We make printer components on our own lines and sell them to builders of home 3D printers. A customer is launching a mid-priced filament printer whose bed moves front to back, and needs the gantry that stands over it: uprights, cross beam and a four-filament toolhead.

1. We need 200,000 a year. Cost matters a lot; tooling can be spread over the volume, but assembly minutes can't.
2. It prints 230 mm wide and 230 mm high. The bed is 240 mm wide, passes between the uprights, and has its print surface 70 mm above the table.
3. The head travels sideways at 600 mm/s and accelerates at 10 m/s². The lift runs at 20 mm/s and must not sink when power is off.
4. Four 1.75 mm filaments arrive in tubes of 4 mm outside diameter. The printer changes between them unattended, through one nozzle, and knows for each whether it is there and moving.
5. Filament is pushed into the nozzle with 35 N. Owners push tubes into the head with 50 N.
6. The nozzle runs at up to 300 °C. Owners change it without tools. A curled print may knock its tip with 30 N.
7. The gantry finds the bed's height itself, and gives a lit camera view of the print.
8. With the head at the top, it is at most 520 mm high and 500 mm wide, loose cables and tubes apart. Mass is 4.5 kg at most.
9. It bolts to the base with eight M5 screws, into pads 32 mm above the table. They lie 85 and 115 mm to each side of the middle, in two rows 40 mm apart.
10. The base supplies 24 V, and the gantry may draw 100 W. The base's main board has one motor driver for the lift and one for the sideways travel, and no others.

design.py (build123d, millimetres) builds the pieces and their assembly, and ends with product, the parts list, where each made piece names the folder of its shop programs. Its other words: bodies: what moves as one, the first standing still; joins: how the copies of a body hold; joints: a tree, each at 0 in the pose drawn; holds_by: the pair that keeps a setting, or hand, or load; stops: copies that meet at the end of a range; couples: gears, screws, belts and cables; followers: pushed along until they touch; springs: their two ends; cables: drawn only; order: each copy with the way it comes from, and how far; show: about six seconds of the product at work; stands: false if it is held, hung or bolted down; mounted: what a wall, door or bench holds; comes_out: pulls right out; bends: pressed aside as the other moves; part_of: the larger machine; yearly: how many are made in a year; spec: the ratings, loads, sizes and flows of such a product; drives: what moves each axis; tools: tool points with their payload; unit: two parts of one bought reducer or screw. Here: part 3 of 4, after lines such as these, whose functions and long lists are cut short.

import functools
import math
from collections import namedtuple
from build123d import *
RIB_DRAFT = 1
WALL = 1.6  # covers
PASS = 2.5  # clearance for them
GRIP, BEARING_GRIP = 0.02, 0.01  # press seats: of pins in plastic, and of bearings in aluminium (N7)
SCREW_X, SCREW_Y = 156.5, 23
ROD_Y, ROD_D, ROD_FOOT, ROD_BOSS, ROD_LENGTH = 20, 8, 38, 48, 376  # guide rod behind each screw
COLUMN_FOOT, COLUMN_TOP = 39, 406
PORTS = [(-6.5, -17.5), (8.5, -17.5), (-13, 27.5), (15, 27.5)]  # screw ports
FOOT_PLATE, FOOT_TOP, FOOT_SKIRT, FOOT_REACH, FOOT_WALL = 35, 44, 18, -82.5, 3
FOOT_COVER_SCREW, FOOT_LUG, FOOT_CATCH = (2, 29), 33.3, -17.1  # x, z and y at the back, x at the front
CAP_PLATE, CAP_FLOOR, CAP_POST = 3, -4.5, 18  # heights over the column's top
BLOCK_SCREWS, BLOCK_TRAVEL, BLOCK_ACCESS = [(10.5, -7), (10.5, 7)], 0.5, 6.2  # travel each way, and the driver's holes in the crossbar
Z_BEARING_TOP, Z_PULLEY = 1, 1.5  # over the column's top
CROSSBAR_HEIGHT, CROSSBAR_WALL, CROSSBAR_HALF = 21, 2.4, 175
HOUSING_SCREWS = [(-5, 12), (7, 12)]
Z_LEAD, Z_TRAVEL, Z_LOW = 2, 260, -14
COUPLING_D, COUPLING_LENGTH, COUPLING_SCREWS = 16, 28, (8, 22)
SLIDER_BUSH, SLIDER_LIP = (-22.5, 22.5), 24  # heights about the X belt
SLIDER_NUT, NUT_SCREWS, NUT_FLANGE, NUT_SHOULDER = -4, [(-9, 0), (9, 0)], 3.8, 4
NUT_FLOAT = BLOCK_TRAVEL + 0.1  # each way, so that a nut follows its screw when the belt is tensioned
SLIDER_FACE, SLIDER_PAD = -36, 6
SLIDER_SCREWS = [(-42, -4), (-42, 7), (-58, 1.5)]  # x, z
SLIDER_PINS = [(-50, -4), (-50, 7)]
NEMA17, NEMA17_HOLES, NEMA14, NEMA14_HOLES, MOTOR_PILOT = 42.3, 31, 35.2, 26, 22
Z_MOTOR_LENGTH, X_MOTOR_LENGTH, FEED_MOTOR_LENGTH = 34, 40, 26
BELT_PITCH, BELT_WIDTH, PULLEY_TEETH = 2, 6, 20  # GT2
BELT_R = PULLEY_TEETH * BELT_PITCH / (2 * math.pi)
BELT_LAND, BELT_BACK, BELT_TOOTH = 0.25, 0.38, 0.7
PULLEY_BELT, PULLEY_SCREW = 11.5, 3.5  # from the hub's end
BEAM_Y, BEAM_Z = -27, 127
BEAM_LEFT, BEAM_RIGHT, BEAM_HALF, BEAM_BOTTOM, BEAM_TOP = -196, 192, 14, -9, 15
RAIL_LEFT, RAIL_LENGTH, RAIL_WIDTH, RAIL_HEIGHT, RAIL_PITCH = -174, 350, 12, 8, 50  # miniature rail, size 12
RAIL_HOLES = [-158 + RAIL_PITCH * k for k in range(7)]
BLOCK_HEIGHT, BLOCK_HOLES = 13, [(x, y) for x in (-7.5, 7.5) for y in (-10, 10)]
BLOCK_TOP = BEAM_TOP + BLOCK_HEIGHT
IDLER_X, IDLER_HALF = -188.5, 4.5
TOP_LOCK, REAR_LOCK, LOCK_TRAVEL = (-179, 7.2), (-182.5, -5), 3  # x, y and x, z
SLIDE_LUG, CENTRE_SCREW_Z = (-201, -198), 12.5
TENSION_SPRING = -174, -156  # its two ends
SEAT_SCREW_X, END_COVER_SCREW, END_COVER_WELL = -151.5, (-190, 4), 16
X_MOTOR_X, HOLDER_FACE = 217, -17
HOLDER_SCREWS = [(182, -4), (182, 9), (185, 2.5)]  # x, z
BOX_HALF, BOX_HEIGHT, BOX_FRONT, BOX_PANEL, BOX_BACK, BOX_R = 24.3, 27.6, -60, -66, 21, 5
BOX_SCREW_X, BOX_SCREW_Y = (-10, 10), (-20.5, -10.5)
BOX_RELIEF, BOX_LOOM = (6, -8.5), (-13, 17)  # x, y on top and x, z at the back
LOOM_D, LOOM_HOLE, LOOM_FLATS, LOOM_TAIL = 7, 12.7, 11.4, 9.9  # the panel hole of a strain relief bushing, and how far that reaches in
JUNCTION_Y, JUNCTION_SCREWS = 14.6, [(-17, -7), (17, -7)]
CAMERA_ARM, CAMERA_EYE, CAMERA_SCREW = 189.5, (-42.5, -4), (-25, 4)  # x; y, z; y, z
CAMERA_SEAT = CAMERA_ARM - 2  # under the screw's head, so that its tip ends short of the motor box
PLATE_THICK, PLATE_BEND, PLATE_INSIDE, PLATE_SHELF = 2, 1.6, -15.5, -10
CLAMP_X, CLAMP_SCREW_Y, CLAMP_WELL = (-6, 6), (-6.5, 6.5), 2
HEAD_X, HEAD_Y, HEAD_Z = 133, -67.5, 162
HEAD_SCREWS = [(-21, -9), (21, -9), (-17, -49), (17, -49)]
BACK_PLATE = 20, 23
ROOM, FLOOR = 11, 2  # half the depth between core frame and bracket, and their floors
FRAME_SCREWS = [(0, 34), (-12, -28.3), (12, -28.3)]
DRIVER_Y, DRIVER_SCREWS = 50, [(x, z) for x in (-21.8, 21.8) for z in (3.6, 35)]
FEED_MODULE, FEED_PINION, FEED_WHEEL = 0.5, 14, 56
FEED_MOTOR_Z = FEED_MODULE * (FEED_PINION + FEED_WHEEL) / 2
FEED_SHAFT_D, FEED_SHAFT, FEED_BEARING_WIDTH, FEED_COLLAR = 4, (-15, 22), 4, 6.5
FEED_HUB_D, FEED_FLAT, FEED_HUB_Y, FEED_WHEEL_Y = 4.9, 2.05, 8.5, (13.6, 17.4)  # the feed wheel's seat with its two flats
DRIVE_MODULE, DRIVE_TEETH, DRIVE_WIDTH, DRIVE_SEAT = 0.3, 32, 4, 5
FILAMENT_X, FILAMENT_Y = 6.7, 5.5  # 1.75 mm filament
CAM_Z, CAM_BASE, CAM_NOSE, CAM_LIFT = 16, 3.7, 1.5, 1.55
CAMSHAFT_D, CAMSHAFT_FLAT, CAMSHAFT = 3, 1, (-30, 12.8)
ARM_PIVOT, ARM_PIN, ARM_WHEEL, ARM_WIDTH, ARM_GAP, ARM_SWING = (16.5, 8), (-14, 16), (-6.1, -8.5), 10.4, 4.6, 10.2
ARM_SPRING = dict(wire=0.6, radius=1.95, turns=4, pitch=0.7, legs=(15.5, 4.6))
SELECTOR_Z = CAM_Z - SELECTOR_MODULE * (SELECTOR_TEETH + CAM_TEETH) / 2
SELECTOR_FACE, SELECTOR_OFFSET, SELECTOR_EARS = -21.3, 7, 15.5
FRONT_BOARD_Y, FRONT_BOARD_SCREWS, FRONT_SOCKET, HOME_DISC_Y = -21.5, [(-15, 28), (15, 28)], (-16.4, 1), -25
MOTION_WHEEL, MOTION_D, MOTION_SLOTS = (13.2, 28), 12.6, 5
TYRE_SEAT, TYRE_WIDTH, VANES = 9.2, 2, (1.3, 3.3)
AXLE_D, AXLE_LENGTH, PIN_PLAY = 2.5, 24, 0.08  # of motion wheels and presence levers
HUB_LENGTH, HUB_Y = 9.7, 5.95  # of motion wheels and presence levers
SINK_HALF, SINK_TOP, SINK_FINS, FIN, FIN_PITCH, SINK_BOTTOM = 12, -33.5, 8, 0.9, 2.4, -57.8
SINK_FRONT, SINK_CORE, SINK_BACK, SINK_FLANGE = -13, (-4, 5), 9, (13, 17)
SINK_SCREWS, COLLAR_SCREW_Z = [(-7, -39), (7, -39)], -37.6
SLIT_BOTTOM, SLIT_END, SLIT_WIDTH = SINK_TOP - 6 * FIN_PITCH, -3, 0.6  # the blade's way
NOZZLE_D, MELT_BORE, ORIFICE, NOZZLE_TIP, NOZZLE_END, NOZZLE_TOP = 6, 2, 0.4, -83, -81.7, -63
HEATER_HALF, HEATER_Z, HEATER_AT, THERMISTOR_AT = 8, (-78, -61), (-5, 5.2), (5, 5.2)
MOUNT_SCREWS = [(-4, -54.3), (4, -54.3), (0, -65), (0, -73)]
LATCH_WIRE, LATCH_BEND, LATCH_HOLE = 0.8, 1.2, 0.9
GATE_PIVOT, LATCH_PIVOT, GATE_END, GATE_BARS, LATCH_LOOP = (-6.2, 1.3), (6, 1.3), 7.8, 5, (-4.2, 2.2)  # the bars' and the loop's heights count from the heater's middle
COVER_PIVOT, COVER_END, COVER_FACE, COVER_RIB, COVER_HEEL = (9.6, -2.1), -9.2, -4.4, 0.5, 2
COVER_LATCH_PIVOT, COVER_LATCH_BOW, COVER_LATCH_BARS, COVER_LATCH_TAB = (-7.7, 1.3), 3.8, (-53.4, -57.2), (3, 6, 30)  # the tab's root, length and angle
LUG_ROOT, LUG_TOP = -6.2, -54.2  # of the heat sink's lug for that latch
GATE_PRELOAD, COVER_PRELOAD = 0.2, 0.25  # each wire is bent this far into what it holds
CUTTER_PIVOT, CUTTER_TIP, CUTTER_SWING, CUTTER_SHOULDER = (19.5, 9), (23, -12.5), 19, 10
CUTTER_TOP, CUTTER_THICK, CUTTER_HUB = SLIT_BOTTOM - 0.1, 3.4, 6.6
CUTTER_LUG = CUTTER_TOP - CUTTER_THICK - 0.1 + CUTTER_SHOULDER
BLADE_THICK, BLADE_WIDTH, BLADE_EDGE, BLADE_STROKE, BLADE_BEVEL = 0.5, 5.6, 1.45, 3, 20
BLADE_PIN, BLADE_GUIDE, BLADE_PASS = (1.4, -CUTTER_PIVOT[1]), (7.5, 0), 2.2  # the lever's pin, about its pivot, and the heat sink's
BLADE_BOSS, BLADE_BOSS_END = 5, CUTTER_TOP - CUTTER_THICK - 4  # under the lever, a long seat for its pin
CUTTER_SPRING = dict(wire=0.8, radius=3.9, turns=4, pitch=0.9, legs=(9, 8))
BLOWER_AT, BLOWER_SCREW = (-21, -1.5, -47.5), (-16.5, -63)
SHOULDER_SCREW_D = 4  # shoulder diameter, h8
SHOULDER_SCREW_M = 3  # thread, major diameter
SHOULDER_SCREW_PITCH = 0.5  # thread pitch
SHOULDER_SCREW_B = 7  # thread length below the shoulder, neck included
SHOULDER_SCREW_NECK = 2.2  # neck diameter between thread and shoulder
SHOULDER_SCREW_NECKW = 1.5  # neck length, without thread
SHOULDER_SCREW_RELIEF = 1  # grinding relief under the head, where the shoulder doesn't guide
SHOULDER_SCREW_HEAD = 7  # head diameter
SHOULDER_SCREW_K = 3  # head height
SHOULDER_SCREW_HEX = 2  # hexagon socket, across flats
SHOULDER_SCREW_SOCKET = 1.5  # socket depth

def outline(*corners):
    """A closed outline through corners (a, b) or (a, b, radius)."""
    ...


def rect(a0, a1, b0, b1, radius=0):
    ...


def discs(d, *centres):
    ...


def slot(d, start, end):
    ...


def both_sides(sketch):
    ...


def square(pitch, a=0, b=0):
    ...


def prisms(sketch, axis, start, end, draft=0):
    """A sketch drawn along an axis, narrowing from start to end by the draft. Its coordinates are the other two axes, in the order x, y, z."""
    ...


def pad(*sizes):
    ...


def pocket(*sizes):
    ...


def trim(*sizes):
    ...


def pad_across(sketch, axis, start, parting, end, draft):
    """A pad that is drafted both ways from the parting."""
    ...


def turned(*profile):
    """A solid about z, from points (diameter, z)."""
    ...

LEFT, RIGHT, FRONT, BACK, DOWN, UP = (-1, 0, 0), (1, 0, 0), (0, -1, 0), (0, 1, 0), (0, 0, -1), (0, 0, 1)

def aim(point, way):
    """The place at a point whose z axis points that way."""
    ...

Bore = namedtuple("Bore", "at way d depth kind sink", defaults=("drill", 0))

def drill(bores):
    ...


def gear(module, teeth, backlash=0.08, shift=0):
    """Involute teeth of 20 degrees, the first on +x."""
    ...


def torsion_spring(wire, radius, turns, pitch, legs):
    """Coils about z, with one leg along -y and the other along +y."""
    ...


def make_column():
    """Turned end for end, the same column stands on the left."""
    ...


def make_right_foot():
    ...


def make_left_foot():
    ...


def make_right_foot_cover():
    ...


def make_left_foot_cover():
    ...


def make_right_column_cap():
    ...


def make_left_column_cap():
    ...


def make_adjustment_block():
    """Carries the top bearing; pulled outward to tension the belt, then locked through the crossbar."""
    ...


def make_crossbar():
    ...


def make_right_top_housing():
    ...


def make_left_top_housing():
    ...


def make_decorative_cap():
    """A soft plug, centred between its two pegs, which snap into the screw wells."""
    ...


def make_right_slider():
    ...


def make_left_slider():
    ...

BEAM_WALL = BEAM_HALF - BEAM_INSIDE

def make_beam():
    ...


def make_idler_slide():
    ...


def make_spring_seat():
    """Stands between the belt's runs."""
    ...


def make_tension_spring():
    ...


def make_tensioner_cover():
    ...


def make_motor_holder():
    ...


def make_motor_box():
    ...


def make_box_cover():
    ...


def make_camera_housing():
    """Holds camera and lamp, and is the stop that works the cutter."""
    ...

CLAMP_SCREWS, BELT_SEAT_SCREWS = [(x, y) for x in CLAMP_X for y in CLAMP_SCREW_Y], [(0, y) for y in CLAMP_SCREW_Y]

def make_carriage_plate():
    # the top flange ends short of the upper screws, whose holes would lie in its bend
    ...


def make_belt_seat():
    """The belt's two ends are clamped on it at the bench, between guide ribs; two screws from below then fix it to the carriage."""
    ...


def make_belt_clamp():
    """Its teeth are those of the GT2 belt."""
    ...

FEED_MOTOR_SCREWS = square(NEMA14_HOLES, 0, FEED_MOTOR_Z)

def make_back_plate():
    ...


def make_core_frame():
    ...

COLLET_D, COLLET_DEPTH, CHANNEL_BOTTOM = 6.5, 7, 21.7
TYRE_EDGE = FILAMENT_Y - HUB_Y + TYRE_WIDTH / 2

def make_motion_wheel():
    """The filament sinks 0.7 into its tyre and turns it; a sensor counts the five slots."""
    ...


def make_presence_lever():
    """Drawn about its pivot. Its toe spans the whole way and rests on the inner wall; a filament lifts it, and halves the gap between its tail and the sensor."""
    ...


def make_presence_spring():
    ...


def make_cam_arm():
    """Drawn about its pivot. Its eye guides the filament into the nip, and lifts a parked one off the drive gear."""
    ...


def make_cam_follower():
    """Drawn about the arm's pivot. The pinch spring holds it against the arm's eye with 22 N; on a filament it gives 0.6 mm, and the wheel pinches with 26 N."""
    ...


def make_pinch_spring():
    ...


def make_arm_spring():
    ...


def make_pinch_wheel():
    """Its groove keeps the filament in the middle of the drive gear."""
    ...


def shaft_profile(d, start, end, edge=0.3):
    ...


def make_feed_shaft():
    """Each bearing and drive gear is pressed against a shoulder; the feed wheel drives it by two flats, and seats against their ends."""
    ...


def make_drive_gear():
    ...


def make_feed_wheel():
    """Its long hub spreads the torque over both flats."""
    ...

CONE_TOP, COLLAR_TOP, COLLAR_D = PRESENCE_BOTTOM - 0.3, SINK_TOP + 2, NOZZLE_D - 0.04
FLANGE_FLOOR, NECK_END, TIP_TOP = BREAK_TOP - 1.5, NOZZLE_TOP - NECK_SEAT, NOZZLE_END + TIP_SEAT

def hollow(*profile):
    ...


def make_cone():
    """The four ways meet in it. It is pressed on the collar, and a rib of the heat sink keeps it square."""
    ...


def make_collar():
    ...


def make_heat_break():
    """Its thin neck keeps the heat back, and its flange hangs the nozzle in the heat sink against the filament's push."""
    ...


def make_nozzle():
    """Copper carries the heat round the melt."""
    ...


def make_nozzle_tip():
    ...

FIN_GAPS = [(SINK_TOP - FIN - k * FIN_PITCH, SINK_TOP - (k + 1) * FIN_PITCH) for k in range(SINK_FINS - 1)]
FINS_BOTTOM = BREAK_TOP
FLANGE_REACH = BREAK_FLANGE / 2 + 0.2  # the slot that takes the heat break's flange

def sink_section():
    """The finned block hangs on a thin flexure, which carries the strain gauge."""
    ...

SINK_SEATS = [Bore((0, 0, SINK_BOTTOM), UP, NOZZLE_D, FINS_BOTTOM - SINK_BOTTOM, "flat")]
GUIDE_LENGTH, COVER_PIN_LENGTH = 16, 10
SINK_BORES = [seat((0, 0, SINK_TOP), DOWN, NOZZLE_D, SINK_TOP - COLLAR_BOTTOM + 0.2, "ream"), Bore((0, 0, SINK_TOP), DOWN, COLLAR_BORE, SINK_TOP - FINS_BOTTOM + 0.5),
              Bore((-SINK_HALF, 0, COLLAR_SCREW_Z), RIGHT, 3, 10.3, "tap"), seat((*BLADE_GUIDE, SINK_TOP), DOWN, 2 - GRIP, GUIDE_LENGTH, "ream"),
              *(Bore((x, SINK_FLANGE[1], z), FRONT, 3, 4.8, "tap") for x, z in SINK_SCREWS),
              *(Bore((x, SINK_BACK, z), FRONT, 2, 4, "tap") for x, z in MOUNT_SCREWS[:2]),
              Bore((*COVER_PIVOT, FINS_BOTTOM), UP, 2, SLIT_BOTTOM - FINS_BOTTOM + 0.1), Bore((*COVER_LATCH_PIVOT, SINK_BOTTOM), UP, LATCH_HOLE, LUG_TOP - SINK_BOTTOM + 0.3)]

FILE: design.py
def make_heat_sink():
    with BuildPart() as sink:
        pad(sink_section(), "x", -SINK_HALF, SINK_HALF)
        pocket([rect(SINK_FRONT, SINK_CORE[0], low, high) for high, low in FIN_GAPS], "x", -SINK_HALF, SINK_HALF)
        pocket(rect(SLIT_END, SINK_HALF, SINK_FRONT, SINK_BACK), "z", SLIT_BOTTOM + SLIT_WIDTH, SLIT_BOTTOM)
        pocket(rect(-SINK_HALF, SINK_HALF, SINK_CORE[0], 0), "z", FINS_BOTTOM, SINK_BOTTOM)
        pocket(rect(SINK_CORE[0], FLANGE_REACH, FLANGE_FLOOR, FINS_BOTTOM), "x", -SINK_HALF, SINK_HALF)
        # the lug for the cover's latch, with room over it to spring the wire in
        pocket(rect(-SINK_HALF, COVER_END, 0, SINK_BACK), "z", SINK_BOTTOM, FINS_BOTTOM)
        pocket(rect(-SINK_HALF, LUG_ROOT, 0, SINK_BACK), "z", LUG_TOP, FINS_BOTTOM)
        drill(SINK_SEATS + SINK_BORES)
    return sink.part


COVER_TOP, COVER_BACK, COVER_RIGHT = FLANGE_FLOOR - 0.1, -0.1, COVER_PIVOT[0] + COVER_HEEL
COVER_BORES = [Bore((*COVER_PIVOT, COVER_TOP), DOWN, 2.1, COVER_TOP - SINK_BOTTOM + 0.2)]


def sink_cover_section():
    """The latch's two bars lie over and under its rib."""
    high, low, rib = COVER_LATCH_BARS[0] - 0.6, COVER_LATCH_BARS[1] + 0.6, COVER_FACE - COVER_RIB
    return outline((COVER_FACE, SINK_BOTTOM, 0.3), (COVER_BACK, SINK_BOTTOM, 0.4), (COVER_BACK, COVER_TOP, 0.4), (COVER_FACE, COVER_TOP, 0.3), (COVER_FACE, high), (rib, high, 0.3), (rib, low, 0.3), (COVER_FACE, low))


def make_heat_sink_cover():
    """A door that clamps the heat break with 30 N. Its heel is round, and ends its swing against the heat sink."""
    with BuildPart() as cover:
        pad(sink_cover_section(), "x", COVER_END, COVER_RIGHT)
        pocket(discs(COLLAR_D), "z", SINK_BOTTOM, COVER_TOP)
        pocket(rect(COVER_PIVOT[0], COVER_RIGHT + 1, COVER_PIVOT[1], 1) - discs(2 * COVER_HEEL, COVER_PIVOT), "z", SINK_BOTTOM, COVER_TOP)
        drill(COVER_BORES)
    return cover.part


def heater_section(groove=NOZZLE_D):
    return rect(-HEATER_HALF, HEATER_HALF, 0, SINK_BACK, 0.5) - discs(groove)


HEATER_BORES = [Bore((*HEATER_AT, HEATER_Z[1]), DOWN, 4, 15), Bore((*THERMISTOR_AT, HEATER_Z[1]), DOWN, 2, 10),
                *(Bore((x, SINK_BACK, z), FRONT, 2, 4, "tap") for x, z in MOUNT_SCREWS[2:]),
                *(Bore((*pivot, z), way, LATCH_HOLE, 2.5) for pivot in (GATE_PIVOT, LATCH_PIVOT) for z, way in zip(HEATER_Z, (UP, DOWN)))]


def make_heater_block():
    with BuildPart() as block:
        pad(heater_section(), "z", *HEATER_Z)
        drill(HEATER_BORES)
    return block.part


MOUNT_THICK, MOUNT_PASS = 1.2, 2.3
MOUNT_OUTLINE = [(4.8, -61.6, 1), (4.8, -57.4, 0.8), (1.3, -57, 1.5), (1.3, -51.6, 1.5), (6.7, -51.6, 1.5), (6.7, -64.5, 2), (3, -68, 2), (3, -76, 1.5)]


def make_heater_mount():
    with BuildPart() as mount:
        pad(outline(*MOUNT_OUTLINE, *((-x, z, r) for x, z, r in MOUNT_OUTLINE[::-1])), "y", SINK_BACK, SINK_BACK + MOUNT_THICK)
        pocket(discs(MOUNT_PASS, *MOUNT_SCREWS), "y", SINK_BACK, SINK_BACK + MOUNT_THICK)
    return mount.part


def wire_form(corners):
    with BuildPart() as form:
        with BuildLine() as path:
            FilletPolyline(*corners, radius=LATCH_BEND)
        with BuildSketch(Plane(corners[0], z_dir=Vector(corners[1]) - Vector(corners[0]))):
            Circle(LATCH_WIRE / 2)
        sweep(path=path.line)
    return form.part


def over_heater(pivot, crank, end, height):
    """A wire whose toes spring into the heater block from above and below; from its crank a loop of this half height runs to the end."""
    middle, run = sum(HEATER_Z) / 2, (HEATER_Z[1] - HEATER_Z[0]) / 2 + 1
    half = lambda way: [(*pivot, middle + way * (run - 3)), (*pivot, middle + way * run), (*crank, middle + way * run), (*crank, middle + way * height), (*end, middle + way * height)]
    return half(1) + half(-1)[::-1]


GATE_Y = GATE_PRELOAD - (NOZZLE_D + LATCH_WIRE) / 2
GATE_PATH = over_heater(GATE_PIVOT, (GATE_PIVOT[0], GATE_Y), (GATE_END, GATE_Y), GATE_BARS)


def make_nozzle_gate():
    """Swings shut from the left, and presses the nozzle on its heater with 16 N."""
    return wire_form(GATE_PATH)


def latch_path():
    """The loop runs from the crank, which stands just short of its dead centre, as a tangent to the nozzle."""
    (x, y), (end, height) = (LATCH_PIVOT[0] + 0.3, GATE_Y - LATCH_WIRE), LATCH_LOOP
    slope = math.tan(math.atan2(y, x) + math.asin((NOZZLE_D + LATCH_WIRE) / 2 / math.hypot(x, y)))
    return over_heater(LATCH_PIVOT, (x, y), (end, y + slope * (end - x)), height)


def make_nozzle_latch():
    """Its crank snaps over the gate's free end, whose pull keeps it there; its loop is the finger tab."""
    return wire_form(latch_path())


def cover_latch_path():
    (x, y), (root, length, angle), front = COVER_LATCH_PIVOT, COVER_LATCH_TAB, COVER_FACE + COVER_PRELOAD - LATCH_WIRE / 2
    bow, tab = x - COVER_LATCH_BOW, (root + length * math.cos(math.radians(angle)), front - length * math.sin(math.radians(angle)))
    half = lambda face, way, bar: [(x, y, face - way * 1.7), (x, y, face + way * 0.8), (bow, y, face + way * 0.8), (bow, front, bar), (root, front, bar), (*tab, bar)]
    return half(LUG_TOP, 1, COVER_LATCH_BARS[0]) + half(SINK_BOTTOM, -1, COVER_LATCH_BARS[1])[::-1]


def make_cover_latch():
    """Its bow is the spring. The cover's end lies beyond the pivot, so that the bars snap past centre and lie flat on the cover."""
    return wire_form(cover_latch_path())


SLEEVE_TOP, SLEEVE_FLOOR = HEATER_Z[1] + 1.2, HEATER_Z[0] - 1.5
SLEEVE_HALF, SLEEVE_INSIDE = 10.4, (-8.4, 8.4, -4.6, SINK_BACK + MOUNT_THICK + 2.2)


def make_sleeve():
    (_, right, front, back), half, bottom = SLEEVE_INSIDE, SLEEVE_HALF, SLEEVE_FLOOR - 1.2
    flank = [(half, SLEEVE_TOP), (half, -71), (half - 0.9, SLEEVE_FLOOR + 0.8), (half - 2.6, bottom)]
    with BuildPart() as sleeve:
        pad(rect(-half, half, front - 1.4, back + 1.4, 2.5), "z", SLEEVE_TOP, bottom)
        trim(outline(*flank, *((-x, z) for x, z in flank[::-1])), "y", front - 2, back + 2)
        trim(outline((front - 1.4, SLEEVE_TOP), (front - 1.4, SLEEVE_FLOOR + 0.6), (front + 0.2, bottom), (back - 3, bottom), (back + 1.4, bottom + 4.4), (back + 1.4, SLEEVE_TOP)), "x", -half, half)
        # two grip ribs and a slot on each side
        for z in (-64.5, -66.7):
            pad(slot(1, (-1, z), (6, z)), "x", -half - 0.6, half + 0.6)
        pocket(slot(1, (3.5, -69.3), (8, -69.3)), "x", -half, half)
        add(prisms(rect(*SLEEVE_INSIDE, 1), "z", HEATER_Z[1], SLEEVE_FLOOR)[0] & prisms(outline((front, 0), (front, SLEEVE_FLOOR), (back - 3.4, SLEEVE_FLOOR), (back, SLEEVE_FLOOR + 3.4), (back, 0)), "x", -right, right)[0],
            mode=Mode.SUBTRACT)
        # two lips snap over the block
        pocket(rect(0.8 - HEATER_HALF, HEATER_HALF - 0.8, front, back, 1), "z", HEATER_Z[1], SLEEVE_TOP)
        pocket(discs(NOZZLE_D), "z", SLEEVE_FLOOR, bottom)
    return sleeve.part


CUTTER_POCKETS = [((4.2, -2), (9, -2), (4.2, -8.2)), ((10.4, -2.9), (12.4, -7), (10.6, -9.8), (5.3, -9.4)), ((13.2, -8.6), (17.5, -11.4), (12.3, -10.4))]


def make_cutter_lever():
    """Drawn about its pivot. Its tip rides up the round camera housing, 11 mm of X for the blade's 3; its flank is hollow, so that only the tip meets the housing."""
    (x, y), top, bottom = CUTTER_TIP, CUTTER_TOP, CUTTER_TOP - CUTTER_THICK
    leg = CUTTER_SPRING["radius"] + CUTTER_SPRING["wire"] / 2
    with BuildPart() as lever:
        pad(outline((-3.3, 0), (-2, -12, 3), (11, -11.4, 4), (x - 0.3, y - 2.2), (x + 0.3, y + 2.2), (16.8, -9.6, 4), (13.4, -5.6, 4), (10, 0.4, 3), (0, 0.4)), "z", top, bottom, RIB_DRAFT)
        pad(discs(4.6, CUTTER_TIP), "z", top, bottom, RIB_DRAFT)
        pocket([outline(*((*corner, 0.3) for corner in cell)) for cell in CUTTER_POCKETS], "z", bottom, top - 1.4, RIB_DRAFT)
        pad_across(discs(CUTTER_HUB), "z", bottom, top, CUTTER_LUG - 0.1, RIB_DRAFT)
        pad(rect(leg - 0.02, leg + 2, -7.6, -4.6, 0.5), "z", top, top + 3, RIB_DRAFT)
        pad(discs(BLADE_BOSS, BLADE_PIN), "z", bottom, BLADE_BOSS_END, RIB_DRAFT)
        pocket(discs(SHOULDER_SCREW_D + 0.15), "z", bottom, CUTTER_LUG)
        pocket(discs(2 - GRIP, BLADE_PIN), "z", top, BLADE_BOSS_END)
    return lever.part


BLADE_EYE = CUTTER_PIVOT[0] + BLADE_PIN[0], 0
BLADE_SLOT = BLADE_PASS, (BLADE_GUIDE[0] - 0.1, 0), (BLADE_GUIDE[0] + BLADE_STROKE + 0.1, 0)


def blade_corners():
    half, tail = BLADE_WIDTH / 2, BLADE_EYE[0] + 2.4
    return [(BLADE_EDGE, half), (BLADE_EDGE, -half), (tail, -half, 2.2), (tail, half, 2.2)]


def make_blade():
    """Slides in the heat sink's slit with 0.1 of play; its flat side shears the filament against the bore's edge."""
    with BuildPart() as blade:
        pad(outline(*blade_corners()), "z", 0, BLADE_THICK)
        pocket([discs(BLADE_PASS, BLADE_EYE), slot(*BLADE_SLOT)], "z", 0, BLADE_THICK)
        pocket(outline((BLADE_EDGE, 0), (BLADE_EDGE + 1 / math.tan(math.radians(BLADE_BEVEL)), 1), (BLADE_EDGE, 1)), "y", -BLADE_WIDTH, BLADE_WIDTH)
    return blade.part


def make_cutter_spring():
    return torsion_spring(**CUTTER_SPRING)



def board(corners, holes, thick):
    with BuildPart() as plate:
        pad(outline(*corners), "z", 0, thick)
        for d, *centre in holes:
            pocket(discs(d, tuple(centre)), "z", 0, thick)
    return plate.part


def corners_of(x0, x1, y0, y1):
    return [(x0, y0), (x1, y0), (x1, y1), (x0, y1)]


DRIVER_MIDDLE = sum(z for _, z in DRIVER_SCREWS) / 4
DRIVER_BOARD = corners_of(-25, 25, -18.7, 18.7), [(2.4, x, z - DRIVER_MIDDLE) for x, z in DRIVER_SCREWS], 1.6
SENSOR_BOARD = [(-10.9, -5.2), (10.9, -5.2), (10.9, -2), (12.8, -2), (12.8, 2), (10.9, 2), (10.9, 5.2), (-10.9, 5.2), (-10.9, 2), (-12.8, 2), (-12.8, -2), (-10.9, -2)], [], 1
FRONT_BOARD = corners_of(-19.5, 19.5, -8, 17), [(4.5, 0, 0), *((2.4, x, z - CAM_Z) for x, z in FRONT_BOARD_SCREWS)], 1
JUNCTION_BOARD = corners_of(-21, 21, -23, 10), [(2.4, x, z) for x, z in JUNCTION_SCREWS], 1.6


def make_driver_board():
    return board(*DRIVER_BOARD)


def make_sensor_board():
    return board(*SENSOR_BOARD)


def make_front_board():
    return board(*FRONT_BOARD)


def make_junction_board():
    return board(*JUNCTION_BOARD)


# Bought parts

def screw(d, length, head, key, start=0):
    """A head profile (diameter, z) over a shank; a key of 0 is a cross recess."""
    top = head[-1][1]
    with BuildPart() as part:
        add(turned((0, -length), (0.77 * d, -length), (d, 0.12 * d - length), (d, start), *head, (0, top)))
        with BuildSketch(Plane.XY.offset(top)):
            if key:
                RegularPolygon(key / 2, 6, major_radius=False)
            else:
                Rectangle(d, 0.22 * d)
                Rectangle(0.22 * d, d)
        extrude(amount=-0.42 * d, mode=Mode.SUBTRACT)
    return part.part


def cap_screw(d, length):
    head, key = {2: (3.8, 1.5), 3: (5.5, 2.5)}[d]
    return screw(d, length, [(head, 0), (head, 0.9 * d), (head - 0.17 * d, d)], key)


def button_screw(d, length):
    head, high, key = {2.5: (4.7, 1.4, 1.5), 3: (5.7, 1.65, 2)}[d]
    return screw(d, length, [(head, 0), (head, 0.15 * high), (0.9 * head, 0.42 * high), (0.7 * head, 0.75 * high), (0.42 * head, high)], key)


def countersunk_screw(length):
    return screw(3, length, [(6.7, 0)], 2, -1.85)


def tapping_screw(length):
    return screw(2.2, length, [(4.2, 0), (4.2, 1.05), (2.8, 1.8)], 0)


def sunk_tapping_screw(length):
    return screw(2.2, length, [(4.4, 0)], 0, -1.1)


def set_screw(length):
    return screw(3, length, [(2.9, 0)], 1.5, -0.05)


def shoulder_screw(length):
    down = (Align.CENTER, Align.CENTER, Align.MAX)
    with BuildPart() as screw:
        with Locations((0, 0, length + SHOULDER_SCREW_K)):
            Cylinder(SHOULDER_SCREW_HEAD / 2, SHOULDER_SCREW_K, align=down)
        chamfer(screw.edges().group_by(Axis.Z)[-1], 0.04 * SHOULDER_SCREW_HEAD)
        with BuildSketch(Plane.XY.offset(length + SHOULDER_SCREW_K)):
            RegularPolygon(SHOULDER_SCREW_HEX / 2, 6, major_radius=False)
        extrude(amount=-SHOULDER_SCREW_SOCKET, mode=Mode.SUBTRACT)
        with Locations((0, 0, length)):
            Cylinder(0.47 * SHOULDER_SCREW_D, SHOULDER_SCREW_RELIEF, align=down)
        with Locations((0, 0, length - SHOULDER_SCREW_RELIEF)):
            Cylinder(SHOULDER_SCREW_D / 2, length - SHOULDER_SCREW_RELIEF, align=down)  # the ground shoulder
        chamfer(screw.edges().group_by(Axis.Z)[0], 0.03 * SHOULDER_SCREW_D)
        Cylinder(SHOULDER_SCREW_NECK / 2, SHOULDER_SCREW_NECKW, align=down)
        with Locations((0, 0, -SHOULDER_SCREW_NECKW)):
            Cylinder(SHOULDER_SCREW_M / 2, SHOULDER_SCREW_B - SHOULDER_SCREW_NECKW, align=down)  # the thread, at its major diameter
        chamfer(screw.edges().group_by(Axis.Z)[0], 0.6 * SHOULDER_SCREW_PITCH)
    return screw.part


def dowel(d, length):
    return hollow(*shaft_profile(d, 0, length, d / 10))


def grooved_pin(d, length):
    """ISO 8746, drawn at the size over its grooves' crests."""
    return hollow((0, -length), (d - 0.4, -length), (d + 0.02, 0.5 - length), (d + 0.02, 4 - length), (d, 4 - length), (d, 0), (1.75 * d, 0), (1.6 * d, 0.35 * d), (d, 0.6 * d), (0, 0.65 * d))


def bearing(bore, outside, width, race):
    """Inner and outer ring."""
    return (hollow((bore, 0), (race, 0), (race, width), (bore, width)),
            hollow((race + 0.1, 0), (outside - 0.4, 0), (outside, 0.3), (outside, width - 0.3), (outside - 0.4, width), (race + 0.1, width)))


def stepper(side, length, pitch, from_behind=False):
    """The flange's face on z = 0, the body below."""
    body = lambda corner: outline(*(point for a, b in ((1, 1), (-1, 1), (-1, -1), (1, -1)) for point in [(a * side / 2, b * (side / 2 - corner)), (a * (side / 2 - corner), b * side / 2)][::a * b]))
    with BuildPart() as motor:
        pad(body(0.1 * side), "z", 0, -8)
        pad(body(0.1 * side if from_behind else 0.16 * side), "z", -8, 8 - length)
        pad(body(0.1 * side), "z", 8 - length, -length)
        pad(discs(MOTOR_PILOT), "z", 0, 2)
        pocket(discs(5.1), "z", 2, -8)
        if from_behind:
            pocket(discs(3.2, *square(pitch)), "z", 0, -length)
            pocket(discs(5.8, *square(pitch)), "z", -length, 3 - length)
        else:
            pocket(discs(3, *square(pitch)), "z", 0, -4.5)
    return motor.part


def stepper_shaft():
    with BuildPart() as shaft:
        add(turned(*shaft_profile(5, -8, 24)))
        pocket(rect(2, 3, -3, 3), "z", 7, 24)
    return shaft.part


def pinion_shaft():
    """The feed motor is sold with its pinion pressed on."""
    with BuildPart() as shaft:
        pad(discs(5), "z", -8, 4.5)
        pad(gear(FEED_MODULE, FEED_PINION).rotate(Axis.Z, 90), "z", 4.5, 9.7)
    return shaft.part


def geared_stepper():
    """Its output shaft is the z axis; the can lies beside it."""
    with BuildPart() as motor:
        pad(discs(24, (0, -SELECTOR_OFFSET)), "z", 0, -14)
        pad(slot(6, (-SELECTOR_EARS, -SELECTOR_OFFSET), (SELECTOR_EARS, -SELECTOR_OFFSET)), "z", 0, -0.8)
        pocket(discs(PASS, (-SELECTOR_EARS, -SELECTOR_OFFSET), (SELECTOR_EARS, -SELECTOR_OFFSET)), "z", 0, -0.8)
        pad(discs(8), "z", 0, 1.2)
        pocket(discs(5.1), "z", 1.2, -5)
    return motor.part


def geared_stepper_shaft():
    with BuildPart() as shaft:
        pad(discs(5), "z", -5, 1.5)
        pad(discs(5) & rect(-1.5, 1.5, -3, 3), "z", 1.5, 4.6)
    return shaft.part


PULLEY_D = 2 * (BELT_R - BELT_LAND)


def pulley_grooves(low, high):
    with BuildSketch() as grooves:
        with PolarLocations(PULLEY_D / 2, PULLEY_TEETH):
            Rectangle(2 * BELT_TOOTH + 0.1, 1.15)
    pocket(grooves.sketch, "z", low, high)

def pulley():
    with BuildPart() as wheel:
        add(turned((5, 0), (16, 0), (16, 8), (PULLEY_D, 8), (PULLEY_D, 15), (16, 15), (16, 16), (5, 16)))
        pulley_grooves(8, 15)
        pocket(discs(3, (0, PULLEY_SCREW)), "x", 0, 8)
        pocket(discs(3, (0, PULLEY_SCREW)), "y", 0, 8)
    return wheel.part


def idler():
    """Its sleeve and its wheel."""
    with BuildPart() as wheel:
        add(turned((5.1, -4.2), (15, -4.2), (15, -3.4), (PULLEY_D, -3.4), (PULLEY_D, 3.4), (15, 3.4), (15, 4.2), (5.1, 4.2)))
        pulley_grooves(-3.4, 3.4)
    return hollow((3.05, -IDLER_HALF), (5, -IDLER_HALF), (5, IDLER_HALF), (3.05, IDLER_HALF)), wheel.part


def belt(span):
    """Its corded back, round two pulleys on the x axis."""
    with BuildPart() as loop:
        pad(slot(2 * (BELT_R + BELT_BACK), (0, 0), (span, 0)) - slot(PULLEY_D, (0, 0), (span, 0)), "z", -BELT_WIDTH / 2, BELT_WIDTH / 2)
    return loop.part


def lead_screw(foot, shoulder):
    """Tr8, with a journal and a flat at the top; below the shoulder a journal as well."""
    neck, top = COLUMN_TOP + Z_BEARING_TOP - 4.5, COLUMN_TOP + Z_PULLEY + 16
    start = [(0, foot), (4.4, foot), (5, foot + 0.3), (5, shoulder), (8, shoulder)] if shoulder > foot else [(0, foot), (7, foot), (8, foot + 0.5)]
    with BuildPart() as spindle:
        add(turned(*start, (8, neck), (5, neck), (5, top - 0.3), (4.4, top), (0, top)))
        pocket(rect(2, 3, -3, 3), "z", COLUMN_TOP + Z_PULLEY, top)
    return spindle.part


def lead_nut():
    """The slider rests on its flange, and two shoulder screws in slots keep it from turning."""
    with BuildPart() as nut:
        pad(discs(26) & rect(-13, 13, -6, 6), "z", -NUT_FLANGE, 0)
        pad(discs(10.2), "z", 0, 11.5)
        pocket(discs(8.1), "z", -NUT_FLANGE, 11.5)
        pocket([slot(SHOULDER_SCREW_D + 0.2, (x - NUT_FLOAT, y), (x + NUT_FLOAT, y)) for x, y in NUT_SCREWS], "z", -NUT_FLANGE, 0)
    return nut.part


COUPLING_STEP = FOOT_PLATE + 24.5 - FOOT_TOP


def coupling():
    with BuildPart() as sleeve:
        add(turned((5, 0), (8, 0), (8, 1), (COUPLING_D, 1), (COUPLING_D, COUPLING_LENGTH), (8, COUPLING_LENGTH), (8, COUPLING_STEP), (5, COUPLING_STEP)))
        pocket(discs(3, *((0, z) for z in COUPLING_SCREWS)), "x", 0, -COUPLING_D)
    return sleeve.part


def end_stop():
    """A rubber buffer that grips the rod and ends the beam's way down."""
    top = BEAM_Z + SLIDER_BUSH[0] + Z_LOW - ROD_BOSS
    return hollow((ROD_D - 0.3, 0), (13, 0), (13, top), (ROD_D - 0.3, top))


def ball_bush():
    return hollow((8.04, 0.5), (12.2, 0.5), (12.2, 0), (14.4, 0), (15, 0.3), (15, 44.7), (14.4, 45), (12.2, 45), (12.2, 44.5), (8.04, 44.5))


def rail_section(play):
    w, waist, h = RAIL_WIDTH / 2 + play, RAIL_WIDTH / 2 - 1 + play, RAIL_HEIGHT
    half = [(w, -play), (w, 3.6), (waist, 4.6), (waist, 5.4), (w, 6.4), (w, h - 0.4 + play), (w - 0.4, h + play)]
    return outline(*half, *((-y, z) for y, z in half[::-1]))


def rail():
    with BuildPart() as bar:
        pad(rail_section(0), "x", RAIL_LEFT, RAIL_LEFT + RAIL_LENGTH)
        with Locations(*((x, 0, RAIL_HEIGHT) for x in RAIL_HOLES)):
            CounterBoreHole(1.75, 3, 4.5)
    return bar.part


def rail_block():
    with BuildPart() as block:
        pad(rect(-13.5, 13.5, 3, BLOCK_HEIGHT), "x", -10.85, 10.85)
        pad(rect(-13.1, 13.1, 3, BLOCK_HEIGHT - 0.5), "x", -17.35, 17.35)
        pocket(rail_section(0.05), "x", -18, 18)
        pocket(both_sides(rect(13.2, 14, 9.6, 10.2)), "x", -10.85, 10.85)
        pocket(discs(3, *BLOCK_HOLES), "z", BLOCK_HEIGHT, BLOCK_HEIGHT - 3.5)
    return block.part


def blower(side, thick, eye):
    """Draws air along z and blows it out toward -y."""
    with BuildPart() as fan:
        pad(outline((-side / 2, -side / 2, 1), (side / 2, -side / 2, 1), (side / 2, side / 2, side / 5), (-side / 2, side / 2, side / 5)), "z", 0, thick)
        pocket(discs(eye, (0, 1)), "z", thick, 1.2)
        pocket(rect(-side / 2 + 5, side / 2 - 5, 1.2, thick - 1.2), "y", -side / 2, 0)
        pad(discs(eye * 0.55, (0, 1)), "z", 1.2, thick - 1.5)
        with BuildSketch(Plane.XY.offset(1.2)):
            with Locations((0, 1)):
                with PolarLocations(eye * 0.41, 13):
                    Rectangle(eye * 0.14, 0.5, rotation=25)
        extrude(amount=thick - 3)
    return fan.part


def sink_fan():
    """25 mm, drawn about its axis x; one lug below."""
    x, y, z = BLOWER_AT
    lug = BLOWER_SCREW[0] - x, BLOWER_SCREW[1] - z
    with BuildPart() as fan:
        pad(rect(-12.5, 12.5, -12.5, 12.5, 2), "x", -5, 5)
        pocket(discs(22), "x", -5, 5)
        pad([discs(12), rect(-12, 12, -0.8, 0.8), rect(-0.8, 0.8, -12, 12)], "x", 3.5, 5)
        pad(discs(12), "x", -4, 3.5)
        for k in range(7):
            add(Rot(k * 360 / 7, 0, 0) * Pos(-0.5, 0, 8) * Rot(0, 0, 35) * Solid.make_box(7, 0.6, 5.2, Plane((-3.5, -0.3, -2.8))))
        pad(rect(lug[0] - 2.8, lug[0] + 2.8, lug[1] - 2.6, -12.3, 1), "y", ROOM - y, ROOM - y - 2)
        pocket(discs(PASS, lug), "y", ROOM - y, ROOM - y - 2)
    return fan.part


def collet():
    return hollow((4.1, -COLLET_DEPTH), (COLLET_D - 0.6, -COLLET_DEPTH), (COLLET_D - 0.02, 0.5 - COLLET_DEPTH), (COLLET_D + 0.1, 0), (COLLET_D - 1, 0), (COLLET_D - 1, 1.2), (9, 1.2), (9, 2.4), (8, 3), (4.9, 3), (4.1, 2.4))


def tyre():
    """As stretched on its wheel."""
    low, high = TYRE_EDGE - TYRE_WIDTH, TYRE_EDGE
    return hollow((TYRE_SEAT - 0.3, low), (MOTION_D, low), (MOTION_D, high), (TYRE_SEAT - 0.3, high))


def push_on_ring():
    return hollow((CAMSHAFT_D - 0.06, 0.8), (6, 0), (9.7, 0), (9.7, 0.25), (6, 0.25), (CAMSHAFT_D - 0.06, 1.05))


def strain_relief():
    """Overmoulded on the head cable; z = 0 is the wall's outer face."""
    ribs = [point for k in range(5) for point in ((9.6 - 0.8 * k, 2.6 * k + 0.1), (9.2 - 0.8 * k, 2.6 * k + 1.8), (7 - 0.4 * k, 2.6 * k + 1.8), (7 - 0.4 * k, 2.6 * k + 2.7))]
    return hollow((4.2, -2.9), (8, -2.9), (8, -1.8), (6, -1.8), (6, 0.1), *ribs, (4.2, ribs[-1][1]))


def grommet():
    """A strain relief bushing, drawn closed: its two halves grip the loom's jacket, and its flats keep it from twisting."""
    neck, flat = LOOM_HOLE - 0.2, LOOM_FLATS / 2 - 0.1
    with BuildPart() as bushing:
        add(turned((0, -LOOM_TAIL), (LOOM_HOLE - 1.8, -LOOM_TAIL), (LOOM_HOLE + 1, -WALL - 0.05), (neck, -WALL - 0.05), (neck, 0), (0, 0)))
        trim(rect(-LOOM_HOLE, LOOM_HOLE, -flat, flat), "z", -LOOM_TAIL, 0)
        pad(discs(15.7) & rect(-8, 8, -6.9, 6.9), "z", 0, 6.6)
        fillet(bushing.faces().sort_by(Axis.Z)[-1].edges(), 0.8)
        pocket(discs(LOOM_D), "z", -LOOM_TAIL, 6.6)
        pocket(rect(-LOOM_HOLE, LOOM_HOLE, -0.15, 0.15), "z", -LOOM_TAIL, 0)
    return bushing.part


def block_of(width, depth, height):
    with BuildPart() as block:
        pad(rect(-width / 2, width / 2, -depth / 2, depth / 2, min(width, depth) / 12), "z", 0, height)
    return block.part


def plug(ways, pitch):
    """A keyed crimp housing; the wires enter on z = 0."""
    half = (ways + 1) * pitch / 2
    with BuildPart() as housing:
        pad(rect(-half, half, -2.2, 2.2), "z", 0, 7.5)
        pad(rect(-half - 0.6, half + 0.6, -2.2, 2.9), "z", 0, 1)
        pad(both_sides(rect(half - 1.6, half - 0.8, 2.2, 2.9)), "z", 1, 6)
        pocket(discs(1, *(((k - (ways - 1) / 2) * pitch, 0) for k in range(ways))), "z", 7.5, 4)
    return housing.part


def camera():
    with BuildPart() as module:
        pad(rect(-4, 4, -4, 4), "z", 0, 2.2)
        pad(discs(4.6), "z", 2.2, 5.5)
        pocket(discs(2.6), "z", 5.5, 5)
    return module.part


# Places

SIDES = 1, -1  # right, left
AT_BEAM, AT_CARRIAGE, AT_HEAD = Pos(0, BEAM_Y, BEAM_Z), Pos(HEAD_X, BEAM_Y, BEAM_Z), Pos(HEAD_X, HEAD_Y, HEAD_Z)
AT_MOTOR = Pos(X_MOTOR_X, BEAM_Y, BEAM_Z)
AT_CUTTER = AT_HEAD * Pos(*CUTTER_PIVOT, 0)
HALF_TURN = Rot(0, 0, 180)
PULLEY_TURNS = {1: Rot(0, 0, -90), -1: HALF_TURN}
CHANNELS = [(side, depth) for depth in (1, -1) for side in SIDES]  # rear right, rear left, front right, front left
LOOM_PLUGS = [((162, -113, 197), (-0.2, -0.3, -1)), ((183, -87, 182), (0.5, -0.2, -1))]  # signals, X motor
POWER_PLUG, Z_PLUG = ((204, -59, 185), (0.5, -0.2, -1)), ((100, 36, 2.9), LEFT)
FAN_PLUG = (19, -1, -62.6), BACK  # about the feed shaft


def tower(side, x, y, z):
    return side * (SCREW_X + x), SCREW_Y + y, z


def on_axis(side, z):
    return Pos(*tower(side, 0, 0, z))


def facing(side):
    return Rot(0, 0, 0 if side > 0 else 180)


def along_y(frame, y, points, way):
    return [frame * aim((x, y, z), way) for x, z in points]


def in_channel(side, depth, x, y, z):
    return AT_HEAD * Pos(side * x, depth * y, z) * facing(side)


def at_arm(side, depth):
    return in_channel(side, depth, ARM_PIVOT[0], FILAMENT_Y, ARM_PIVOT[1])


def pulley_screws(place):
    return [place * aim((7, 0, PULLEY_SCREW), RIGHT), place * aim((0, 7.5, PULLEY_SCREW), BACK)]


def hanging(point, way):
    return Plane(point, x_dir=Vector(way).cross(Vector(FRONT)), z_dir=way).location


def inside(point, way):
    """Where the wires end in a plug."""
    return [round(v, 2) for v in Vector(point) + 4 * Vector(way).normalized()]


def spot(frame, *point):
    return [round(v, 2) for v in (frame * Pos(*point)).position]


if __name__ == "__main__":
    column, rod, bush, nut, block, cap = make_column(), dowel(ROD_D, ROD_LENGTH), ball_bush(), lead_nut(), make_adjustment_block(), make_decorative_cap()
    nut_screw = shoulder_screw(NUT_SHOULDER)
    foot_inner, foot_outer = bearing(5, 16, 5, 8.5)
    top_inner, top_outer = bearing(5, 13, 4, 7.6)
    feed_inner, feed_outer = bearing(FEED_SHAFT_D, 9, FEED_BEARING_WIDTH, 5.6)
    idler_sleeve, idler_wheel = idler()
    toothed, clamp, relief, sensor, white_plug = pulley(), make_belt_clamp(), strain_relief(), make_sensor_board(), plug(4, 2.5)
    follower, pinch_spring = make_cam_follower(), make_pinch_spring()
    arm, arm_spring, pinch, wheel, lever, lever_spring = make_cam_arm(), make_arm_spring(), make_pinch_wheel(), make_motion_wheel(), make_presence_lever(), make_presence_spring()
    drive_gear, tube_collet, wheel_tyre, side_screw = make_drive_gear(), collet(), tyre(), sunk_tapping_screw(9.5)
    cap_2x4, cap_3x6, cap_3x8, cap_3x10, cap_3x35 = cap_screw(2, 4), cap_screw(3, 6), cap_screw(3, 8), cap_screw(3, 10), cap_screw(3, 35)
    button_25x5, button_3 = button_screw(2.5, 5), {length: button_screw(3, length) for length in (5, 6, 8, 10, 12, 14, 30)}
    sunk, tapping = {length: countersunk_screw(length) for length in (6, 8, 10, 14)}, {length: tapping_screw(length) for length in (6.5, 9.5, 19)}
    grub_4, grub_5, pin_2x10, axle, pin_3x8, arm_pin = set_screw(4), set_screw(5), dowel(2, 10), dowel(AXLE_D, AXLE_LENGTH), dowel(3, 8), dowel(3, ARM_PIN[1] - ARM_PIN[0])
    z_pulleys = [on_axis(side, COLUMN_TOP + Z_PULLEY) * PULLEY_TURNS[side] for side in SIDES]
    x_pulley, x_motor = AT_MOTOR * aim((0, -PULLEY_BELT, 0), BACK), AT_MOTOR * aim((0, HOLDER_FACE, 0), BACK)
    feed_motor = AT_HEAD * aim((0, BACK_PLATE[1], FEED_MOTOR_Z), FRONT)
    selector_motor = AT_HEAD * aim((0, SELECTOR_FACE, SELECTOR_Z), BACK) * HALF_TURN
    feed_bearings = along_y(AT_HEAD, FEED_SHAFT[1], [(0, 0)], FRONT) + along_y(AT_HEAD, FEED_SHAFT[0], [(0, 0)], BACK)
    arms = [at_arm(side, depth) for side, depth in CHANNELS]
    wheels = [AT_HEAD * aim((side * MOTION_WHEEL[0], depth * HUB_Y, MOTION_WHEEL[1]), (0, depth, 0)) for side, depth in CHANNELS]
    spring_half = ARM_SPRING["turns"] * ARM_SPRING["pitch"] / 2

    assembly = Compound(children=[
        on_axis(1, 0) * make_right_foot(),  # Right foot-1
        on_axis(-1, 0) * make_left_foot(),  # Left foot-1
        on_axis(1, COLUMN_FOOT) * column,  # Column-1
        on_axis(-1, COLUMN_TOP) * Rot(0, 180, 0) * column,  # Column-2
        *[aim(tower(side, x, y, FOOT_PLATE), DOWN) * sunk[14] for side in SIDES for x, y in PORTS],  # Column screw
        on_axis(1, 0) * make_right_foot_cover(),  # Right foot cover-1
        on_axis(-1, 0) * make_left_foot_cover(),  # Left foot cover-1
        *[aim(tower(side, FOOT_COVER_SCREW[0], FOOT_LUG + WALL + 0.05, FOOT_COVER_SCREW[1]), BACK) * button_3[6] for side in SIDES],  # Foot cover screw
        *[on_axis(side, COLUMN_FOOT) * foot_inner for side in SIDES],  # Foot bearing inner ring
        *[on_axis(side, COLUMN_FOOT) * foot_outer for side in SIDES],  # Foot bearing outer ring
        on_axis(1, FOOT_PLATE) * stepper(NEMA17, Z_MOTOR_LENGTH, NEMA17_HOLES, True),  # Z motor-1
        on_axis(1, FOOT_PLATE) * HALF_TURN * stepper_shaft(),  # Z motor shaft-1
        *[aim(tower(1, x, y, FOOT_PLATE - Z_MOTOR_LENGTH + 3), DOWN) * cap_3x35 for x, y in square(NEMA17_HOLES)],  # Z motor screw
        on_axis(1, FOOT_TOP) * coupling(),  # Coupling-1
        aim(tower(1, -7, 0, FOOT_TOP + COUPLING_SCREWS[0]), LEFT) * grub_5,  # Shaft set screw-1
        aim(tower(1, -8, 0, FOOT_TOP + COUPLING_SCREWS[1]), LEFT) * grub_4,  # Coupling set screw-1
        on_axis(1, 0) * PULLEY_TURNS[1] * lead_screw(FOOT_TOP + COUPLING_STEP, 0),  # Right lead screw-1
        on_axis(-1, 0) * PULLEY_TURNS[-1] * lead_screw(COLUMN_FOOT - 1, FOOT_TOP),  # Left lead screw-1
        *[Pos(*tower(side, 0, ROD_Y, ROD_FOOT)) * rod for side in SIDES],  # Guide rod
        *[Pos(*tower(side, 0, ROD_Y, ROD_BOSS)) * end_stop() for side in SIDES],  # End stop
        on_axis(1, COLUMN_TOP) * make_right_column_cap(),  # Right column cap-1
        on_axis(-1, COLUMN_TOP) * make_left_column_cap(),  # Left column cap-1
        *[on_axis(side, COLUMN_TOP) * facing(side) * block for side in SIDES],  # Adjustment block
        *[Pos(*tower(side, x, y, COLUMN_TOP + CAP_FLOOR + 2.5)) * button_3[6] for side in SIDES for x, y in BLOCK_SCREWS],  # Block screw
        *[on_axis(side, COLUMN_TOP + Z_BEARING_TOP - 4) * top_inner for side in SIDES],  # Top bearing inner ring
        *[on_axis(side, COLUMN_TOP + Z_BEARING_TOP - 4) * top_outer for side in SIDES],  # Top bearing outer ring
        *[place * toothed for place in z_pulleys + [x_pulley]],  # Pulley
        *[screw_place * grub_5 for place in z_pulleys + [x_pulley] for screw_place in pulley_screws(place)],  # Pulley set screw
        on_axis(-1, COLUMN_TOP + Z_PULLEY + PULLEY_BELT) * belt(2 * SCREW_X),  # Z belt-1
        Pos(0, SCREW_Y, COLUMN_TOP) * make_crossbar(),  # Crossbar-1
        *[Pos(*tower(side, x, y, COLUMN_TOP + CROSSBAR_HEIGHT)) * button_3[30] for side in SIDES for x, y in PORTS],  # Crossbar screw
        on_axis(1, COLUMN_TOP) * make_right_top_housing(),  # Right top housing-1
        on_axis(-1, COLUMN_TOP) * make_left_top_housing(),  # Left top housing-1
        *[Pos(*tower(side, x, y, COLUMN_TOP + CROSSBAR_HEIGHT + WALL)) * button_3[5] for side in SIDES for x, y in HOUSING_SCREWS],  # Housing screw
        *[Pos(*tower(side, sum(x for x, _ in HOUSING_SCREWS) / 2, 0, COLUMN_TOP)) * cap for side in SIDES],  # Decorative cap
        aim(*Z_PLUG) * white_plug,  # Z motor plug-1

        on_axis(1, BEAM_Z) * make_right_slider(),  # Right slider-1
        on_axis(-1, BEAM_Z) * make_left_slider(),  # Left slider-1
        *[Pos(*tower(side, 0, ROD_Y, BEAM_Z + SLIDER_BUSH[0])) * bush for side in SIDES],  # Ball bush
        *[on_axis(side, BEAM_Z + SLIDER_NUT) * nut for side in SIDES],  # Lead nut
        *[aim(tower(side, x, y, BEAM_Z + SLIDER_NUT), DOWN) * nut_screw for side in SIDES for x, y in NUT_SCREWS],  # Nut screw
        AT_BEAM * make_beam(),  # Beam-1
        *[aim(tower(side, x, SLIDER_FACE + SLIDER_PAD, BEAM_Z + z), BACK) * cap_3x10 for side in SIDES for x, z in SLIDER_SCREWS],  # Slider screw
        *[aim(tower(side, x, SLIDER_FACE - BEAM_WALL, BEAM_Z + z), BACK) * pin_3x8 for side in SIDES for x, z in SLIDER_PINS],  # Slider pin
        AT_BEAM * Pos(0, 0, BEAM_TOP) * rail(),  # Rail-1
        *[AT_BEAM * Pos(x, 0, BEAM_TOP + RAIL_HEIGHT - 4.5) * cap_3x8 for x in RAIL_HOLES],  # Rail screw
        AT_BEAM * Pos(IDLER_X, 0, 0) * make_idler_slide(),  # Idler slide-1
        AT_BEAM * aim((IDLER_X, 0, 0), BACK) * idler_sleeve,  # Idler sleeve-1
        AT_BEAM * aim((IDLER_X, 0, 0), BACK) * idler_wheel,  # Idler-1
        AT_BEAM * aim((IDLER_X, -IDLER_HALF, 0), FRONT) * button_3[14],  # Idler screw-1
        AT_BEAM * Pos(SEAT_SCREW_X, 0, 0) * make_spring_seat(),  # Spring seat-1
        AT_BEAM * aim((SEAT_SCREW_X, BEAM_HALF, 0), BACK) * button_3[8],  # Seat screw-1
        AT_BEAM * aim((TENSION_SPRING[0], 0, 0), RIGHT) * make_tension_spring(),  # Tension spring-1
        AT_BEAM * Pos(*TOP_LOCK, BEAM_TOP) * button_3[10],  # Top lock screw-1
        AT_BEAM * aim((REAR_LOCK[0], BEAM_HALF, REAR_LOCK[1]), BACK) * button_3[8],  # Rear lock screw-1
        AT_BEAM * aim((SLIDE_LUG[0], 0, CENTRE_SCREW_Z), LEFT) * button_3[12],  # Centre screw-1
        AT_BEAM * make_tensioner_cover(),  # Tensioner cover-1
        AT_BEAM * aim((END_COVER_SCREW[0], END_COVER_WELL, END_COVER_SCREW[1]), BACK) * button_3[5],  # Tensioner cover screw-1
        AT_MOTOR * make_motor_holder(),  # Motor holder-1
        *[place * sunk[8] for place in along_y(AT_BEAM, HOLDER_FACE, HOLDER_SCREWS, FRONT)],  # Holder screw
        x_motor * stepper(NEMA17, X_MOTOR_LENGTH, NEMA17_HOLES),  # X motor-1
        x_motor * stepper_shaft(),  # X motor shaft-1
        *[place * cap_3x6 for place in along_y(AT_MOTOR, -BEAM_HALF, square(NEMA17_HOLES), BACK)],  # X motor screw
        AT_BEAM * aim((IDLER_X, 0, 0), BACK) * belt(X_MOTOR_X - IDLER_X),  # X belt-1
        AT_MOTOR * make_motor_box(),  # Motor box-1
        AT_MOTOR * make_box_cover(),  # Box cover-1
        *[AT_MOTOR * aim((x, y, 0.05 - BOX_HEIGHT), DOWN) * button_25x5 for y in BOX_SCREW_Y for x in BOX_SCREW_X],  # Box screw
        AT_MOTOR * aim((0, JUNCTION_Y, 0), FRONT) * make_junction_board(),  # Junction board-1
        *[place * tapping[6.5] for place in along_y(AT_MOTOR, JUNCTION_Y - JUNCTION_BOARD[2], JUNCTION_SCREWS, FRONT)],  # Junction screw
        AT_MOTOR * aim((BOX_LOOM[0], BOX_BACK, BOX_LOOM[1]), BACK) * grommet(),  # Grommet-1
        AT_MOTOR * Pos(*BOX_RELIEF, BOX_HEIGHT - 0.1) * relief,  # Strain relief-1
        AT_BEAM * make_camera_housing(),  # Camera housing-1
        AT_BEAM * aim((CAMERA_SEAT, *CAMERA_SCREW), LEFT) * button_25x5,  # Camera screw-1
        AT_BEAM * aim((CAMERA_ARM + 0.3, *CAMERA_EYE), LEFT) * camera(),  # Camera-1
        AT_BEAM * Pos(183, -31, -21.85) * Rot(0, 224.1, 0) * block_of(5, 24, 1.5),  # Lamp-1
        *[hanging(*place) * white_plug for place in LOOM_PLUGS],  # Loom plug
        hanging(*POWER_PLUG) * plug(2, 4),  # Power plug-1

        AT_CARRIAGE * Pos(0, 0, BEAM_TOP) * rail_block(),  # Rail block-1
        AT_CARRIAGE * make_carriage_plate(),  # Carriage plate-1
        *[AT_CARRIAGE * Pos(x, y, BLOCK_TOP + PLATE_THICK) * button_3[5] for x, y in BLOCK_HOLES],  # Carriage screw
        AT_CARRIAGE * make_belt_seat(),  # Belt seat-1
        *[AT_CARRIAGE * Pos(x, 0, 0) * clamp for x in CLAMP_X],  # Belt clamp
        *[AT_CARRIAGE * aim((x, y, PLATE_SHELF + CLAMP_WELL), DOWN) * tapping[9.5] for x, y in CLAMP_SCREWS],  # Clamp screw
        *[AT_CARRIAGE * aim((x, y, PLATE_SHELF - PLATE_THICK), DOWN) * tapping[9.5] for x, y in BELT_SEAT_SCREWS],  # Belt seat screw
        *[place * cap_3x8 for place in along_y(AT_HEAD, BACK_PLATE[1] + PLATE_THICK, HEAD_SCREWS, BACK)],  # Head screw
        AT_HEAD * make_back_plate(),  # Back plate-1
        feed_motor * stepper(NEMA14, FEED_MOTOR_LENGTH, NEMA14_HOLES),  # Feed motor-1
        feed_motor * pinion_shaft(),  # Feed pinion-1
        *[place * sunk[6] for place in along_y(AT_HEAD, BACK_PLATE[0], FEED_MOTOR_SCREWS, FRONT)],  # Feed motor screw
        *[place * feed_inner for place in feed_bearings],  # Feed bearing inner ring
        *[place * feed_outer for place in feed_bearings],  # Feed bearing outer ring
        AT_HEAD * aim((0, FEED_SHAFT[0], 0), BACK) * make_feed_shaft(),  # Feed shaft-1
        AT_HEAD * Pos(0, FEED_WHEEL_Y[0], 0) * make_feed_wheel(),  # Feed wheel-1
        *[AT_HEAD * aim((0, depth * FILAMENT_Y - DRIVE_WIDTH / 2, 0), BACK) * drive_gear for depth in (1, -1)],  # Drive gear
        AT_HEAD * make_core_frame(),  # Core frame-1
        *[place * button_3[8] for place in along_y(AT_HEAD, ROOM, FRAME_SCREWS, FRONT)],  # Frame screw
        AT_HEAD * make_heat_sink(),  # Heat sink-1
        *[place * sunk[10] for place in along_y(AT_HEAD, BACK_PLATE[1], SINK_SCREWS, BACK)],  # Heat sink screw
        AT_HEAD * Pos(0, 9.5, SINK_TOP) * block_of(7, 5, 0.3),  # Strain gauge-1
        AT_HEAD * make_cone(),  # Cone-1
        AT_HEAD * make_collar(),  # Collar-1
        AT_HEAD * aim((0.02 - NOZZLE_D / 2 - 5, 0, COLLAR_SCREW_Z), LEFT) * grub_5,  # Collar screw-1
        AT_HEAD * make_heat_break(),  # Heat break-1
        AT_HEAD * make_nozzle(),  # Nozzle-1
        AT_HEAD * make_nozzle_tip(),  # Nozzle tip-1
        AT_HEAD * make_heat_sink_cover(),  # Heat sink cover-1
        AT_HEAD * aim((*COVER_PIVOT, SINK_BOTTOM - 0.15), DOWN) * grooved_pin(2, COVER_PIN_LENGTH),  # Cover pin-1
        AT_HEAD * make_cover_latch(),  # Cover latch-1
        AT_HEAD * make_nozzle_gate(),  # Nozzle gate-1
        AT_HEAD * make_nozzle_latch(),  # Nozzle latch-1
        AT_HEAD * make_heater_block(),  # Heater block-1
        AT_HEAD * Pos(*HEATER_AT, HEATER_Z[1] - 15) * dowel(3.96, 14),  # Heater-1
        AT_HEAD * Pos(*THERMISTOR_AT, HEATER_Z[1] - 10) * dowel(1.96, 9),  # Thermistor-1
        AT_HEAD * make_heater_mount(),  # Heater mount-1
        *[place * cap_2x4 for place in along_y(AT_HEAD, SINK_BACK + MOUNT_THICK, MOUNT_SCREWS, BACK)],  # Mount screw
        AT_HEAD * make_sleeve(),  # Sleeve-1
        AT_CUTTER * make_cutter_lever(),  # Cutter lever-1
        AT_HEAD * Pos(0, 0, SLIT_BOTTOM + 0.03) * make_blade(),  # Blade-1
        AT_CUTTER * Pos(*BLADE_PIN, BLADE_BOSS_END) * pin_2x10,  # Blade pin-1
        AT_HEAD * Pos(*BLADE_GUIDE, SINK_TOP - GUIDE_LENGTH) * dowel(2, GUIDE_LENGTH),  # Blade guide-1
        AT_CUTTER * Pos(0, 0, CUTTER_TOP + 1.2) * make_cutter_spring(),  # Cutter spring-1
